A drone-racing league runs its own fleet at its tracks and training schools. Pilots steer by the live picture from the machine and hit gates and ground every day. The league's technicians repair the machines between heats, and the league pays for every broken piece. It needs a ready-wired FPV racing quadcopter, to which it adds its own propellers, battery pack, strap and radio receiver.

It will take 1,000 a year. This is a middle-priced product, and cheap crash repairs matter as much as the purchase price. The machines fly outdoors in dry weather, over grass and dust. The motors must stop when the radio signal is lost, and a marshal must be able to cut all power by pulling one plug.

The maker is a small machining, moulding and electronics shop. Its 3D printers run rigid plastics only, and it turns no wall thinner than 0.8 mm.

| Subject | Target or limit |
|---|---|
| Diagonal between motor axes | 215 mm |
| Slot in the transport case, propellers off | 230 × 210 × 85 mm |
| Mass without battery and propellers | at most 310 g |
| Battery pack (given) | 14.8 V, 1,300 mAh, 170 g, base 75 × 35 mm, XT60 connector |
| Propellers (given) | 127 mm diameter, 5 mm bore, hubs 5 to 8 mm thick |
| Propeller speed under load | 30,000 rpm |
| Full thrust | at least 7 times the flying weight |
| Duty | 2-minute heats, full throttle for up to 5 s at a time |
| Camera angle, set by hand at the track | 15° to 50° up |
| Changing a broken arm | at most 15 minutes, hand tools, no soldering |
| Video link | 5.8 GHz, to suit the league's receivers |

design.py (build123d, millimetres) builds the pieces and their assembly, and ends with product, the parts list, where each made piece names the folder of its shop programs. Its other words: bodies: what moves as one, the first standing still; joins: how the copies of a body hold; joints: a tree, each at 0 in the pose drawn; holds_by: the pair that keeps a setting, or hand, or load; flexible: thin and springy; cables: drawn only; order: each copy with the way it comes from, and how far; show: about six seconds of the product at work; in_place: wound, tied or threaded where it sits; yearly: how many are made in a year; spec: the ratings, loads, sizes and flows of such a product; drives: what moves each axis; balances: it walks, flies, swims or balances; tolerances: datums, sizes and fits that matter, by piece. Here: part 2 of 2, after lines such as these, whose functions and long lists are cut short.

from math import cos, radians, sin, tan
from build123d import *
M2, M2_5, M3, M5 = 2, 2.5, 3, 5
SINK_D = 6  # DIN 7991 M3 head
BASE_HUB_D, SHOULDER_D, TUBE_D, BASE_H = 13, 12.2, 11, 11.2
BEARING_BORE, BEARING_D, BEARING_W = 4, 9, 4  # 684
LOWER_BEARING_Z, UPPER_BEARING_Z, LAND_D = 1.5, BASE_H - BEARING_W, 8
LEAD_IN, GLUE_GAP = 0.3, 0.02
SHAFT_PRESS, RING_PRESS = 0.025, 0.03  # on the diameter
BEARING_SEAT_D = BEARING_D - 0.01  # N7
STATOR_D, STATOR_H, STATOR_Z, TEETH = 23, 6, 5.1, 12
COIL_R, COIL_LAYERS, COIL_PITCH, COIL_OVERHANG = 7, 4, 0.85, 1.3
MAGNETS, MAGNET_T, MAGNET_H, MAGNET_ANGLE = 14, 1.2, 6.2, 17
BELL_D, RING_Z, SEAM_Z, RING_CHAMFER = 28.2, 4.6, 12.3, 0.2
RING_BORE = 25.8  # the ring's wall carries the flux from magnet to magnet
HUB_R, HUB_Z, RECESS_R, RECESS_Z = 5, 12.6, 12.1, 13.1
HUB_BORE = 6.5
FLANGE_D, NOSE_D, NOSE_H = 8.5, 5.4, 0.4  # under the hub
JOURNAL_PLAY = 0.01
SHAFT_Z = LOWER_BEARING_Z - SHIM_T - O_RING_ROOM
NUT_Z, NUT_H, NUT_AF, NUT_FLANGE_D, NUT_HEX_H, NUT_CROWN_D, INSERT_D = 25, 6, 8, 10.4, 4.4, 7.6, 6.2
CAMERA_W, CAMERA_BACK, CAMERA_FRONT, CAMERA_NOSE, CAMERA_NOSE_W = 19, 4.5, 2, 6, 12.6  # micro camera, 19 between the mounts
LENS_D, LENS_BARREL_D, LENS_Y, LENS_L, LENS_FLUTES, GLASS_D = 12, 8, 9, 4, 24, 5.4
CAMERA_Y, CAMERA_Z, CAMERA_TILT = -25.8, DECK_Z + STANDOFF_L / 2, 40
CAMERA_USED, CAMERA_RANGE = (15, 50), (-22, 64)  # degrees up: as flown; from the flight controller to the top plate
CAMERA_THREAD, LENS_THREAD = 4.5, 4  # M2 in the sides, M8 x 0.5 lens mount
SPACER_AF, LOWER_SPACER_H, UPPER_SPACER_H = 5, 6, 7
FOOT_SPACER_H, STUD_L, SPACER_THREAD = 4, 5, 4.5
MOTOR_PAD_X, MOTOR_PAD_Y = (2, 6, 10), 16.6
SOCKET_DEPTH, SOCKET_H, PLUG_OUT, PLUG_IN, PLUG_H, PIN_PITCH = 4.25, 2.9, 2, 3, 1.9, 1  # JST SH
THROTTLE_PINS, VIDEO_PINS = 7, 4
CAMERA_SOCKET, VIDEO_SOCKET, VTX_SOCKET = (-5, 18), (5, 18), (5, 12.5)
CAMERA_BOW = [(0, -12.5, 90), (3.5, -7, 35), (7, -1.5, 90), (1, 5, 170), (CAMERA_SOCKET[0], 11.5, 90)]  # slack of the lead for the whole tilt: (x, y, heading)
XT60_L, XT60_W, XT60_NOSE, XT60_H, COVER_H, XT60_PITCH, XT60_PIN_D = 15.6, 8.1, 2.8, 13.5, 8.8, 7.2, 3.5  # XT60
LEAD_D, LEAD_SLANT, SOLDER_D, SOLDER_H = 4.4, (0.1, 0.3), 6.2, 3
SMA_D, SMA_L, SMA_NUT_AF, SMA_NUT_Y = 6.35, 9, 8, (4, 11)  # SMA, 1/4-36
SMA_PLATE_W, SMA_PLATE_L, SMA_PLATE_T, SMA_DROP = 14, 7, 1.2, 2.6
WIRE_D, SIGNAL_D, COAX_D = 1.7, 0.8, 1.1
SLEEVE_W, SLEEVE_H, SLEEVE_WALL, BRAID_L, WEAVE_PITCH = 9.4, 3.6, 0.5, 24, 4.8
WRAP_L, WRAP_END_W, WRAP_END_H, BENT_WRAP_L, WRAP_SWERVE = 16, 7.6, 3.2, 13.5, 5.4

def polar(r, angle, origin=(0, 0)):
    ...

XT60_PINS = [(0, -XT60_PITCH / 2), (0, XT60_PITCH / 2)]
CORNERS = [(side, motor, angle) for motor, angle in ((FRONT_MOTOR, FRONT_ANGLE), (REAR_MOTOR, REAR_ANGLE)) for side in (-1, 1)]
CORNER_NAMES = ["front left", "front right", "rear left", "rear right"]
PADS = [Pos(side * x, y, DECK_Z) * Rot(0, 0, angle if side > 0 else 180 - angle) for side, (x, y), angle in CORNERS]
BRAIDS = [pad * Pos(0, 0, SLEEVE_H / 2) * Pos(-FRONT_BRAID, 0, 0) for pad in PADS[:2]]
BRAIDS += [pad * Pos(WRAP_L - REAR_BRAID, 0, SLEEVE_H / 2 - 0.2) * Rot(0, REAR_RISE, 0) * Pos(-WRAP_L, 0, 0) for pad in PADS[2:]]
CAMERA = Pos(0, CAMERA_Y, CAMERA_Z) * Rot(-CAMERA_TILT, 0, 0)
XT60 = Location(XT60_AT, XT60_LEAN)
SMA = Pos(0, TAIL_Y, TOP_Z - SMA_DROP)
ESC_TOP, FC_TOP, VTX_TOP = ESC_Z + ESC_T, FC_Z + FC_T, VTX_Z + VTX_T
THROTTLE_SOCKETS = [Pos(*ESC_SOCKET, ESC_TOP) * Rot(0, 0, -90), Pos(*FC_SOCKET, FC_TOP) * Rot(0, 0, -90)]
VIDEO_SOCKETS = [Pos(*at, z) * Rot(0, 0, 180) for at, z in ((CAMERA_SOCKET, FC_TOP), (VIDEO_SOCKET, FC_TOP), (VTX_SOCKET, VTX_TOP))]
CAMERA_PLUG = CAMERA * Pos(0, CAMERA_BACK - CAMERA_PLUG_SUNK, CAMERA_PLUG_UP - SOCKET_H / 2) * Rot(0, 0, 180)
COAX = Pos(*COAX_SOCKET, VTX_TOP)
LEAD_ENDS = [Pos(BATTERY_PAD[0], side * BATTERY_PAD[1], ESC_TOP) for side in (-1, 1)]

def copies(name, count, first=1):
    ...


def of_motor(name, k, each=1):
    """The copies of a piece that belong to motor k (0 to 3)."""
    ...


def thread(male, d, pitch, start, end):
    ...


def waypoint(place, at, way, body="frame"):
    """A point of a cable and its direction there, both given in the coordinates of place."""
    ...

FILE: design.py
def motor_wire(k, lane):
    """One phase: from under the winding, through the sleeves, to its pad. Lane 0 ends nearest the centre line."""
    side, front = CORNERS[k][0], k < 2
    beside = lambda at, way: waypoint(Location(), (side * at[0], *at[1:]), (side * way[0], *way[1:]))
    across = side * (lane - 1) * (WIRE_D + 0.1) * (1 if front else -1)
    points = [waypoint(PADS[k], (-COIL_R - 0.6, across, 2.9), (-1, 0, -0.35)), waypoint(BRAIDS[k], (WRAP_L - 2, across, 0), (-1, 0, 0)),
              waypoint(BRAIDS[k], (-BRAID_L, across, 0), (-1, 0, 0))]
    pad_x, pad_z = MOTOR_PAD_X[lane], ESC_TOP + WIRE_D / 2
    if front:  # round the outside of the camera mount
        points += [waypoint(BRAIDS[k], (-BRAID_L - BENT_WRAP_L, across + side * WRAP_SWERVE, 0), (-1, side * 2 * WRAP_SWERVE / BENT_WRAP_L, 0)),
                   beside((14.5 + 1.6 * lane, -25.8 + 1.3 * lane, pad_z), (-1, 0.55, 0)),
                   beside((pad_x, -MOTOR_PAD_Y, pad_z), (-0.9, 1, 0))]
    else:  # in front of the rear standoff
        points += [waypoint(BRAIDS[k], (-BRAID_L - WRAP_L, across, 0), (-1, 0, 0)),
                   beside((13.6 + 1.2 * lane, 23.3 - 1.3 * lane, pad_z + 0.8), (-1, -0.65, 0)),
                   beside((pad_x, MOTOR_PAD_Y, pad_z), (-1, -0.8, 0))]
    return {"d": WIRE_D, "finish": "black rubber", "through": points}


def battery_lead(k, colour):
    """12 AWG, from its hole in the battery tab up into the plug's cover."""
    return {"d": LEAD_D, "finish": f"{colour} rubber", "through": [
        waypoint(LEAD_ENDS[k], (0, 0, SOLDER_H), (LEAD_SLANT[k], 0, 1)),
        waypoint(XT60, (*XT60_PINS[k], 0), (0, 0, 1)),
        waypoint(XT60, (*XT60_PINS[k], COVER_H - 4), (0, 0, 1))]}


def plug_wire(start, end, pins, pin, colour, via=(), crossed=False, start_body="frame"):
    """One wire of a harness, from the back of one plug to the back of the other."""
    x = (pin - (pins - 1) / 2) * PIN_PITCH
    return {"d": SIGNAL_D, "finish": f"{colour} plastic", "through": [
        waypoint(start, (x, -PLUG_OUT, SOCKET_H / 2), (0, -1, 0), start_body), *via,
        waypoint(end, (-x if crossed else x, -PLUG_OUT, SOCKET_H / 2), (0, 1, 0))]}


def loop_top(start, end, pins, pin, reach):
    """The outermost point of the loop between two plugs that lie one over the other."""
    x = (pin - (pins - 1) / 2) * PIN_PITCH
    a, b = [(place * Pos(x, -PLUG_OUT - reach, SOCKET_H / 2)).position for place in (start, end)]
    return [["frame", list((a + b) / 2), [0, 0, 1]]]


def camera_way(pin):
    """In a bow between the two upper boards to the tail, and round into the socket there."""
    x, z, turn = (1.5 - pin) * PIN_PITCH, FC_TOP + 4.6, CAMERA_SOCKET[1] + PLUG_OUT
    return [*[["frame", [*polar(x, heading - 90, at), z], [*polar(1, heading), 0]] for *at, heading in CAMERA_BOW],
            ["frame", [x + CAMERA_SOCKET[0], turn, z + 1.8], [0, 1, 0.2]], ["frame", [x + CAMERA_SOCKET[0], turn + 2.9, z - 0.6], [0, 0, -1]]]


def motor_steps(k):
    """Stator half and rotor are built aside, and then joined. The stator's leads go out between two feet; all four motors are alike."""
    one = lambda name: of_motor(name, k)
    outer, inner = of_motor("Bearing outer ring", k, 2), of_motor("Bearing inner ring", k, 2)
    return [{"group": f"rotor {k + 1}", "steps": [
                {"put": one("Rotor bell")},
                {"put": one("Motor shaft"), "from": BELOW, "travel": 20},
                {"put": one("Rotor flux ring"), "from": BELOW, "travel": 15},  # with retaining compound
                {"put": of_motor("Rotor magnet", k, MAGNETS), "from": BELOW, "travel": 15}]},
            # Once cured, each rotor is balanced in two planes to G2.5 (0.013 g mm), with epoxy putty under the crown and between the magnets' lower ends
            {"group": f"motor {k + 1}", "steps": [
                {"put": one("Motor base")},
                {"put": [outer[0], inner[0]], "from": BELOW, "travel": 10},
                {"put": [outer[1], inner[1]], "from": ABOVE, "travel": 10},
                {"put": one("Stator core") + one("Stator winding"), "from": ABOVE, "travel": 15},
                {"put": [f"@rotor {k + 1}"], "from": ABOVE, "travel": 20},
                *[{"put": one(name), "from": BELOW, "travel": 8} for name in ("Bearing shim", "Preload O-ring", "Shaft washer")],
                {"put": one("End screw, thread lock"), "from": BELOW, "travel": 10}]},
            {"put": [f"@motor {k + 1}"], "from": ABOVE, "travel": 10},
            {"put": of_motor("Motor screw", k, 2), "from": BELOW, "travel": 12}]


def motor_joins(k):
    bell, ring, base = (f"{name}-{k + 1}" for name in ("Rotor bell", "Rotor flux ring", "Motor base"))
    return [[f"Motor shaft-{k + 1}", bell, "press"], [bell, ring, "press"], [bell, ring, "glue"], [f"Stator core-{k + 1}", base, "glue"],
            *[[name, base, "press"] for name in of_motor("Bearing outer ring", k, 2)],
            *[[name, seat, "glue"] for name in of_motor("Rotor magnet", k, MAGNETS) for seat in (ring, bell)]]


def rotor_copies(k):
    names = ("Motor shaft", "Rotor bell", "Rotor flux ring", "Bearing shim", "Preload O-ring", "Shaft washer", "End screw, thread lock", "Prop nut", "Nut insert")
    return [f"{name}-{k + 1}" for name in names] + of_motor("Rotor magnet", k, MAGNETS) + of_motor("Bearing inner ring", k, 2)


def spin(turns):
    """All four rotors; those on one diagonal turn the same way."""
    return {f"{name} rotor": way * 360 * turns for name, way in zip(CORNER_NAMES, (1, -1, -1, 1))}


ABOVE, BELOW = [0, 0, 1], [0, 0, -1]
CARBON = {"material": "phenolic laminate", "finish": "#262626 plastic"}
SPACER = {"material": "aluminium", "finish": "black anodised"}
PINK, GUNMETAL, GOLD = "#f0609f", "#55504d", "gold"
STATOR = "wound stator 2306, 12 teeth, for a brushless motor 2700 KV 14.8 V 35 A, sensorless"
PROP_NUT = "flanged nyloc nut M5, steel"
FPV_CAMERA = "FPV micro camera 19 mm, 1/3 inch sensor, 2.1 mm lens, 5 V 0.5 W"
XT60_PLUG = "XT60H battery plug, 60 A"
CAPACITOR = "electrolytic capacitor 1000 uF 35 V, low ESR, 12.5 x 20"
FPV_ANTENNA = "5.8 GHz circular antenna with SMA plug"
THROTTLE_WIRES = ("red", "#18a090", "yellow", "white", "#18a090", "grey", "black")
VIDEO_WIRES = ("red", "black", "yellow", "blue")

product = {
    "name": "Airbot FPV racing quadcopter",
    "yearly": 1000,
    "pieces": {
        "Arm": {"folder": "arm", **CARBON},
        "Bottom plate": {"folder": "bottom_plate", **CARBON},
        "Top plate": {"folder": "top_plate", **CARBON},
        "Standoff": {"folder": "standoff", "material": "aluminium 6061-T6", "finish": "black anodised"},
        "Camera mount": {"folder": "camera_mount", "material": "TPU", "finish": "#a8249c plastic"},  # moulded, since no printer here runs TPU
        "Battery pad": {"folder": "battery_pad", "material": "rubber CR", "finish": "black rubber"},
        "Motor base": {"folder": "motor_base", "material": "aluminium 6061-T6", "finish": f"{GUNMETAL} anodised"},
        "Rotor bell": {"folder": "rotor_bell", "material": "aluminium 6061-T6", "finish": f"{PINK} anodised"},
        "Rotor flux ring": {"folder": "flux_ring", "material": "mild steel S235", "finish": f"{PINK} paint"},
        "Motor shaft": {"folder": "motor_shaft", "material": "stainless steel 420", "finish": "blackened steel"},
        "Speed controller": {"folder": "speed_controller", "material": "FR4", "finish": "black plastic"},
        "Flight controller": {"folder": "flight_controller", "material": "FR4", "finish": "#1c3a5e plastic"},
        "Video transmitter": {"folder": "video_transmitter", "material": "FR4", "finish": "black plastic"},
        "Press nut": {"bought": "CLINCH M3"},  # in laminate, the kind with a knurled shank that broaches its hole
        # Arm, frame, stack, motor and board screws go in with medium thread lock
        "Arm screw": {"bought": "ISO7380 M3x8", "finish": GOLD},
        "Frame screw": {"bought": "ISO7380 M3x12"},
        "Stack screw": {"bought": "ISO7380 M3x12"},
        "Motor screw": {"bought": "ISO7380 M3x8"},
        "End screw, thread lock": {"bought": "ISO7380 M2.5x5"},
        "Camera screw": {"bought": "ISO4762 M2x6", "finish": "blackened steel"},
        "Pivot washer": {"bought": "ISO7089 M2", "finish": "blackened steel"},
        "Board screw": {"bought": "ISO7380 M3x4", "finish": GOLD},
        "Top screw": {"bought": "countersunk socket screw DIN 7991 M3 x 8", "material": "steel", "finish": GOLD, "grams": 0.5,
                      "threads": [thread(True, M3, 0.5, (0, 0, (M3 - SINK_D) / 2), (0, 0, -8))]},
        "Stator core": {"bought": STATOR, "material": "electrical steel M270-35A", "finish": "#27332a paint", "grams": 8.1},
        "Stator winding": {"bought": STATOR, "material": "copper", "finish": "copper", "grams": 5},
        "Rotor magnet": {"bought": "arc magnet N52H 3.6 x 6.2 x 1.2", "material": "neodymium", "finish": "chrome", "grams": 0.2},
        # Class P5, 0.04 under in width at most
        "Bearing outer ring": {"bought": "BEARING 684"},
        "Bearing inner ring": {"bought": "BEARING 684"},
        "Bearing shim": {"bought": "brass shim 4.1 x 5.5 x 0.3", "material": "brass", "finish": "brass", "grams": 0.03},
        "Preload O-ring": {"bought": "ORING 4x1"},
        "Shaft washer": {"bought": "ISO7089 M2.5"},
        "Prop nut": {"bought": PROP_NUT, "material": "steel", "finish": "#6b6561 nickel", "grams": 1.6, "threads": [thread(False, M5, 0.8, (0, 0, 0), (0, 0, NUT_HEX_H))]},
        "Nut insert": {"bought": PROP_NUT, "material": "PA6", "finish": "#d8d8d0 plastic", "grams": 0.02},
        "Foot spacer": {"bought": "aluminium hexagon spacer M3 x 4, tapped through", **SPACER, "grams": 0.17,
                        "threads": [thread(False, M3, 0.5, (0, 0, 0), (0, 0, FOOT_SPACER_H))]},
        "Lower spacer": {"bought": "aluminium hexagon spacer M3 x 6, male and female", **SPACER, "grams": 0.36,
                         "threads": [thread(False, M3, 0.5, (0, 0, 0), (0, 0, SPACER_THREAD)),
                                     thread(True, M3, 0.5, (0, 0, LOWER_SPACER_H), (0, 0, LOWER_SPACER_H + STUD_L))]},
        "Upper spacer": {"bought": "aluminium hexagon spacer M3 x 7, tapped through", **SPACER, "grams": 0.3,
                         "threads": [thread(False, M3, 0.5, (0, 0, 0), (0, 0, UPPER_SPACER_H))]},
        "Throttle socket": {"bought": "JST SH socket SM07B-SRSS-TB", "material": "PA6", "finish": "#ece8dc plastic", "grams": 0.12},
        "Throttle plug": {"bought": "JST SH plug SHR-07V-S", "material": "PA6", "finish": "white plastic", "grams": 0.06},
        "Video socket": {"bought": "JST SH socket SM04B-SRSS-TB", "material": "PA6", "finish": "#ece8dc plastic", "grams": 0.1},
        "Video plug": {"bought": "JST SH plug SHR-04V-S", "material": "PA6", "finish": "white plastic", "grams": 0.05},
        "USB socket": {"bought": "micro USB B socket", "material": "brass", "finish": GOLD, "grams": 0.25},
        "Coax socket": {"bought": "U.FL socket", "material": "brass", "finish": GOLD, "grams": 0.02},
        "Coax plug": {"bought": "U.FL plug", "material": "brass", "finish": "chrome", "grams": 0.05},
        "Camera": {"bought": FPV_CAMERA, "material": "ABS", "finish": "#e4e2e4 plastic", "grams": 4,
                   "threads": [thread(False, M2, 0.4, (side * CAMERA_W / 2, 0, 0), (side * (CAMERA_W / 2 - CAMERA_THREAD), 0, 0)) for side in (-1, 1)]
                   + [thread(False, LENS_BARREL_D, 0.5, (0, -CAMERA_NOSE, 0), (0, LENS_THREAD + 1 - CAMERA_NOSE, 0))]},
        "Camera lens": {"bought": FPV_CAMERA, "material": "ABS", "finish": "black plastic", "grams": 1.8,
                        "threads": [thread(True, LENS_BARREL_D, 0.5, (0, -LENS_Y, 0), (0, LENS_THREAD - CAMERA_NOSE, 0))]},
        "Lens glass": {"bought": FPV_CAMERA, "material": "glass", "finish": "clear", "grams": 0.05},
        "Battery plug": {"bought": XT60_PLUG, "material": "PA6", "finish": "#fbbf3c plastic", "grams": 1.5},
        "Plug cover": {"bought": XT60_PLUG, "material": "PA6", "finish": "#56555c plastic", "grams": 0.6},
        "Plug pin": {"bought": XT60_PLUG, "material": "brass", "finish": GOLD, "grams": 1.1},
        "Lead end": {"bought": "tinned end of a 12 AWG silicone lead", "material": "copper", "finish": "chrome", "grams": 0.7},
        "Capacitor": {"bought": CAPACITOR, "material": "aluminium", "finish": "aluminium", "grams": 3.6},
        "Capacitor sleeve": {"bought": CAPACITOR, "material": "PET", "finish": "#202226 plastic", "grams": 0.25},
        "Capacitor minus lead": {"bought": CAPACITOR, "material": "copper", "finish": "chrome", "grams": 0.05},
        "Capacitor plus lead": {"bought": CAPACITOR, "material": "copper", "finish": "chrome", "grams": 0.05},
        "Antenna socket": {"bought": "SMA pigtail socket on a tie plate", "material": "brass", "finish": GOLD, "grams": 2.5,
                           "threads": [thread(True, SMA_D, 25.4 / 36, (0, 3, 0), (0, SMA_L, 0))]},
        "Antenna plug": {"bought": FPV_ANTENNA, "material": "brass", "finish": GOLD, "grams": 2,
                         "threads": [thread(False, SMA_D, 25.4 / 36, (0, SMA_NUT_Y[0], 0), (0, SMA_L, 0))]},
        "Antenna": {"bought": FPV_ANTENNA, "material": "PC", "finish": "#f53a2a plastic", "grams": 7},
        "Antenna sleeve": {"bought": FPV_ANTENNA, "material": "HDPE", "finish": "black rubber", "grams": 0.4},
        "Cable tie": {"bought": "cable tie 2.5 mm", "material": "PA6", "finish": "black plastic", "grams": 0.1, "flexible": True},
        # Polyester braid and polyolefin sleeves, shrunk on the motor wires; the sleeves overlap the braid
        "Wire braid": {"bought": "braided polyester cable sleeve 6 mm", "material": "fabric", "finish": "#6f3fa0 plastic", "grams": 0.3},
        "Shrink sleeve": {"bought": "heat-shrink sleeve 8 mm", "material": "rubber", "finish": "#2c2c2c rubber", "grams": 0.2},
        "Bent shrink sleeve": {"bought": "heat-shrink sleeve 8 mm", "material": "rubber", "finish": "#2c2c2c rubber", "grams": 0.2},
    },
    "bodies": {
        "frame": ["Bottom plate-1"],
        **{f"{name} rotor": rotor_copies(k) for k, name in enumerate(CORNER_NAMES)},
        "camera": ["Camera-1", "Camera lens-1", "Lens glass-1", "Video plug-4", *copies("Camera screw", 2)],
    },
    "joins": [
        *[join for k in range(4) for join in motor_joins(k)],
        *[[nut, "Bottom plate-1", "press"] for nut in copies("Press nut", 4)],
        ["Battery pad-1", "Bottom plate-1", "glue"],
        *[[mount, standoff, "press"] for mount, standoff in zip(copies("Camera mount", 2), copies("Standoff", 2))],
        *[[part, "Speed controller-1", "solder"] for part in ("Throttle socket-1", "Lead end-1", "Lead end-2", "Capacitor minus lead-1", "Capacitor plus lead-1")],
        *[[part, "Flight controller-1", "solder"] for part in ("Throttle socket-2", "Video socket-1", "Video socket-2", "USB socket-1")],
        *[[part, "Video transmitter-1", "solder"] for part in ("Video socket-3", "Coax socket-1")],
        # Plugs hold by their ribs and spring contacts, and pull out by hand
        *[[plug, socket, "press"] for plug, socket in zip(copies("Throttle plug", 2) + copies("Video plug", 4) + ["Coax plug-1"],
                                                          copies("Throttle socket", 2) + copies("Video socket", 3) + ["Camera-1", "Coax socket-1"])],
        *[[insert, nut, "crimp"] for insert, nut in zip(copies("Nut insert", 4), copies("Prop nut", 4))],
        ["Lens glass-1", "Camera lens-1", "glue"],
        *[[tie, held, "tie"] for tie in copies("Cable tie", 2) for held in ("Top plate-1", "Antenna socket-1")],
    ],
    "joints": [
        *[{"name": f"{name} rotor", "type": "hinge", "on": "frame", "moves": f"{name} rotor", "at": list(pad.position + Vector(0, 0, BASE_H / 2)), "axis": ABOVE}
          for name, pad in zip(CORNER_NAMES, PADS)],
        {"name": "camera tilt", "type": "hinge", "on": "frame", "moves": "camera", "at": [0, CAMERA_Y, CAMERA_Z], "axis": [-1, 0, 0],
         "range": [angle - CAMERA_TILT for angle in CAMERA_RANGE], "holds_by": ["Camera mount-1", "Camera-1"]},
    ],
    # Direct drives: 3.5 mN m/A, so 0.12 N m at the controller's 35 A; 30,000 rpm under a 5 inch propeller.
    "drives": [{"joint": f"{name} rotor", "by": [f"Stator core-{k + 1}", f"Rotor flux ring-{k + 1}"], "rated": 0.05, "peak": 0.12, "speed": 30000 * 6}
               for k, name in enumerate(CORNER_NAMES)],
    "balances": True,  # it flies, once propellers, battery and receiver are added
    # Rails
    #   VBAT  14.8 V (3 to 6 cells), 60 A lasting and 140 A in bursts: XT60 plug, two 12 AWG leads, battery tab and shunts of the speed controller; clamped at 34 V
    #   10 V  0.1 A and 3.3 V 0.1 A: step-down converters on the speed controller, for its gate drivers and controllers
    #   5 V   1.1 A of the 3 A step-down converter on the flight controller, from the battery only: transmitter 0.7, camera 0.1, and the 4.5 V rail
    #   4.5 V 0.3 A, through diodes from the 5 V rail or from USB: the flight controller's own logic and the buyer's receiver
    #   3.3 V 0.3 A: regulators on the flight controller and on the video transmitter
    # Loads
    #   motors 1 to 4: one three-phase bridge each on the speed controller, 35 A peak, three 20 AWG wires; no brakes or encoders
    #   flight controller: VBAT, ground, four throttle signals and the measured current in the seven-wire harness; the inertial sensor is on the board
    #   camera and video transmitter: 5 V, ground, video and control in a four-wire harness each
    #   antenna: coaxial pigtail from the transmitter
    #   stop: disarming or loss of signal shuts the bridges; pulling the XT60 plug isolates the craft, which has no fuse
    #   heat: the speed controller loses 7 W at 60 A, and bears that only in the wash of the propellers; above 60 A it cuts the throttle back after ten seconds
    "cables": [
        *[motor_wire(k, lane) for k in range(4) for lane in range(3)],
        battery_lead(0, "black"), battery_lead(1, "#e8302c"),
        *[plug_wire(*THROTTLE_SOCKETS, THROTTLE_PINS, pin, colour, loop_top(*THROTTLE_SOCKETS, THROTTLE_PINS, pin, 3.2)) for pin, colour in enumerate(THROTTLE_WIRES)],
        *[plug_wire(*VIDEO_SOCKETS[1:], VIDEO_PINS, pin, colour, loop_top(*VIDEO_SOCKETS[1:], VIDEO_PINS, pin, 5.5)) for pin, colour in enumerate(VIDEO_WIRES)],
        *[plug_wire(CAMERA_PLUG, VIDEO_SOCKETS[0], VIDEO_PINS, pin, colour, camera_way(pin), start_body="camera") for pin, colour in enumerate(VIDEO_WIRES)],
        {"d": COAX_D, "finish": "grey plastic", "through": [
            waypoint(COAX, (0, 3.5, 1.6), (0, 1, 0)), ["frame", [6, 9, VTX_TOP + 5.5], [-1, 1, 0.3]], waypoint(SMA, (0, 2 - SMA_PLATE_L, 0), (0, 1, 0))]},
    ],
    "order": [
        {"put": ["Bottom plate-1"]},
        {"put": copies("Press nut", 4), "from": BELOW, "travel": 5},
        *[{"put": [arm], "from": ABOVE, "travel": 10} for arm in copies("Arm", 4)],
        {"put": copies("Arm screw", 4), "from": ABOVE, "travel": 14},
        {"put": copies("Frame screw", 4), "from": BELOW, "travel": 16},
        {"put": copies("Standoff", 4), "from": ABOVE, "travel": 10},
        *[step for k in range(4) for step in motor_steps(k)],
        {"put": copies("Shrink sleeve", 4), "in_place": "threaded"},
        {"put": copies("Wire braid", 4), "in_place": "threaded"},
        {"put": copies("Shrink sleeve", 2, 5) + copies("Bent shrink sleeve", 2), "in_place": "threaded"},
        {"put": copies("Stack screw", 4), "from": BELOW, "travel": 16},
        {"put": copies("Foot spacer", 4), "from": ABOVE, "travel": 14},
        {"group": "power board", "steps": [
            {"put": ["Speed controller-1"]},
            {"put": ["Throttle socket-1", *copies("Lead end", 2)], "from": ABOVE, "travel": 8},
            {"put": ["Capacitor-1", "Capacitor sleeve-1", "Capacitor minus lead-1", "Capacitor plus lead-1"], "from": BELOW, "travel": 25}]},
        {"put": ["@power board"], "from": ABOVE, "travel": 35},
        # The plug comes soldered to its leads; the motor wires are soldered to their pads at this step
        {"put": ["Battery plug-1", "Plug cover-1", *copies("Plug pin", 2)], "from": ABOVE, "travel": 10},
        {"put": copies("Lower spacer", 4), "from": ABOVE, "travel": 10},
        {"group": "control board", "steps": [
            {"put": ["Flight controller-1"]},
            {"put": ["Throttle socket-2", "USB socket-1", *copies("Video socket", 2)], "from": ABOVE, "travel": 8}]},
        {"put": ["@control board"], "from": ABOVE, "travel": 25},
        {"put": copies("Upper spacer", 4), "from": ABOVE, "travel": 10},
        {"group": "video board", "steps": [
            {"put": ["Video transmitter-1"]},
            {"put": ["Video socket-3", "Coax socket-1"], "from": ABOVE, "travel": 8}]},
        {"put": ["@video board"], "from": ABOVE, "travel": 15},
        {"put": copies("Board screw", 4) + ["Coax plug-1"], "from": ABOVE, "travel": 10},
        {"put": copies("Throttle plug", 2), "from": [-1, 0, 0], "travel": 10},
        {"put": copies("Video plug", 3), "from": [0, 1, 0], "travel": 10},
        {"group": "camera unit", "steps": [
            {"put": ["Camera-1", "Camera lens-1", "Lens glass-1"]},
            {"put": ["Video plug-4"], "from": waypoint(CAMERA, (0, 0, 0), (0, 1, 0))[2], "travel": 8},
            *[{"put": [f"{name}-{k + 1}"], "from": [side, 0, 0], "travel": 14} for name in ("Camera mount", "Pivot washer", "Camera screw") for k, side in enumerate((-1, 1))]]},
        {"put": ["@camera unit"], "from": ABOVE, "travel": 30},
        {"put": ["Top plate-1"], "from": ABOVE, "travel": 10},
        {"put": copies("Top screw", 4), "from": ABOVE, "travel": 12},
        {"put": ["Antenna socket-1"], "from": [0, 1, 0], "travel": 15},
        {"put": copies("Cable tie", 2), "in_place": "tied"},
        {"put": ["Antenna plug-1", "Antenna-1", "Antenna sleeve-1"], "from": [0, 1, 0], "travel": 10},
        {"put": ["Battery pad-1"], "from": BELOW, "travel": 6},
        *[{"put": [f"Prop nut-{k}", f"Nut insert-{k}"], "from": ABOVE, "travel": 10} for k in range(1, 5)],
    ],
    "show": [
        {"move": {"camera tilt": CAMERA_USED[0] - CAMERA_TILT}, "seconds": 0.8},
        {"move": {"camera tilt": CAMERA_USED[1] - CAMERA_TILT}, "seconds": 1},
        {"move": {"camera tilt": 0, **spin(1)}, "seconds": 1.2},
        {"move": spin(7), "seconds": 3, "steady": True},
    ],
    # Each press fit is tighter than its two bands allow it to stray. Land and journal length hold the O-ring's squeeze.
    "tolerances": {
        "Motor base": {"general": "ISO 2768-fH", "datums": [[(LAND_D + BEARING_D) / 4, 0, UPPER_BEARING_Z], [BEARING_SEAT_D / 2, 0, UPPER_BEARING_Z + 2]], "features": [
            {"at": [BEARING_SEAT_D / 2, 0, UPPER_BEARING_Z + 2], "size": "JS7"},  # 9 N7
            {"at": [BEARING_SEAT_D / 2, 0, LOWER_BEARING_Z + 2], "size": "JS7", "position": 0.01},
            {"at": [TUBE_D / 2 - GLUE_GAP, 0, STATOR_Z + STATOR_H / 2], "size": "js7", "position": 0.02},
            {"at": [(LAND_D + BEARING_D) / 4, 0, LOWER_BEARING_Z + BEARING_W], "place": 0.025}]},
        "Rotor bell": {"general": "ISO 2768-fH", "datums": [[HUB_R - 0.5, 0, HUB_Z], [HUB_BORE / 2, 0, RECESS_Z + 1]], "features": [
            {"at": [HUB_BORE / 2, 0, RECESS_Z + 1], "size": "JS7"},
            {"at": [(RING_BORE + RING_PRESS) / 2, 0, SEAM_Z - 0.4], "size": "js7", "position": 0.02}]},
        "Rotor flux ring": {"general": "ISO 2768-fH", "features": [{"at": [RING_BORE / 2, 0, BASE_H], "size": "JS7"}]},
        "Motor shaft": {"general": "ISO 2768-fH", "datums": [[(BEARING_BORE + NOSE_D) / 4, 0, BASE_H], [(BEARING_BORE - JOURNAL_PLAY) / 2, 0, UPPER_BEARING_Z]], "features": [
            {"at": [(M2_5 + BEARING_BORE) / 4, 0, SHAFT_Z], "place": 0.025},
            {"at": [(HUB_BORE + SHAFT_PRESS) / 2, 0, RECESS_Z + 1], "size": "js6"},
            {"at": [(BEARING_BORE - JOURNAL_PLAY) / 2, 0, UPPER_BEARING_Z], "size": "js6"}]},
    },
    "spec": {"grams": 280, "volts": 14.8, "rpm": 30000},
}
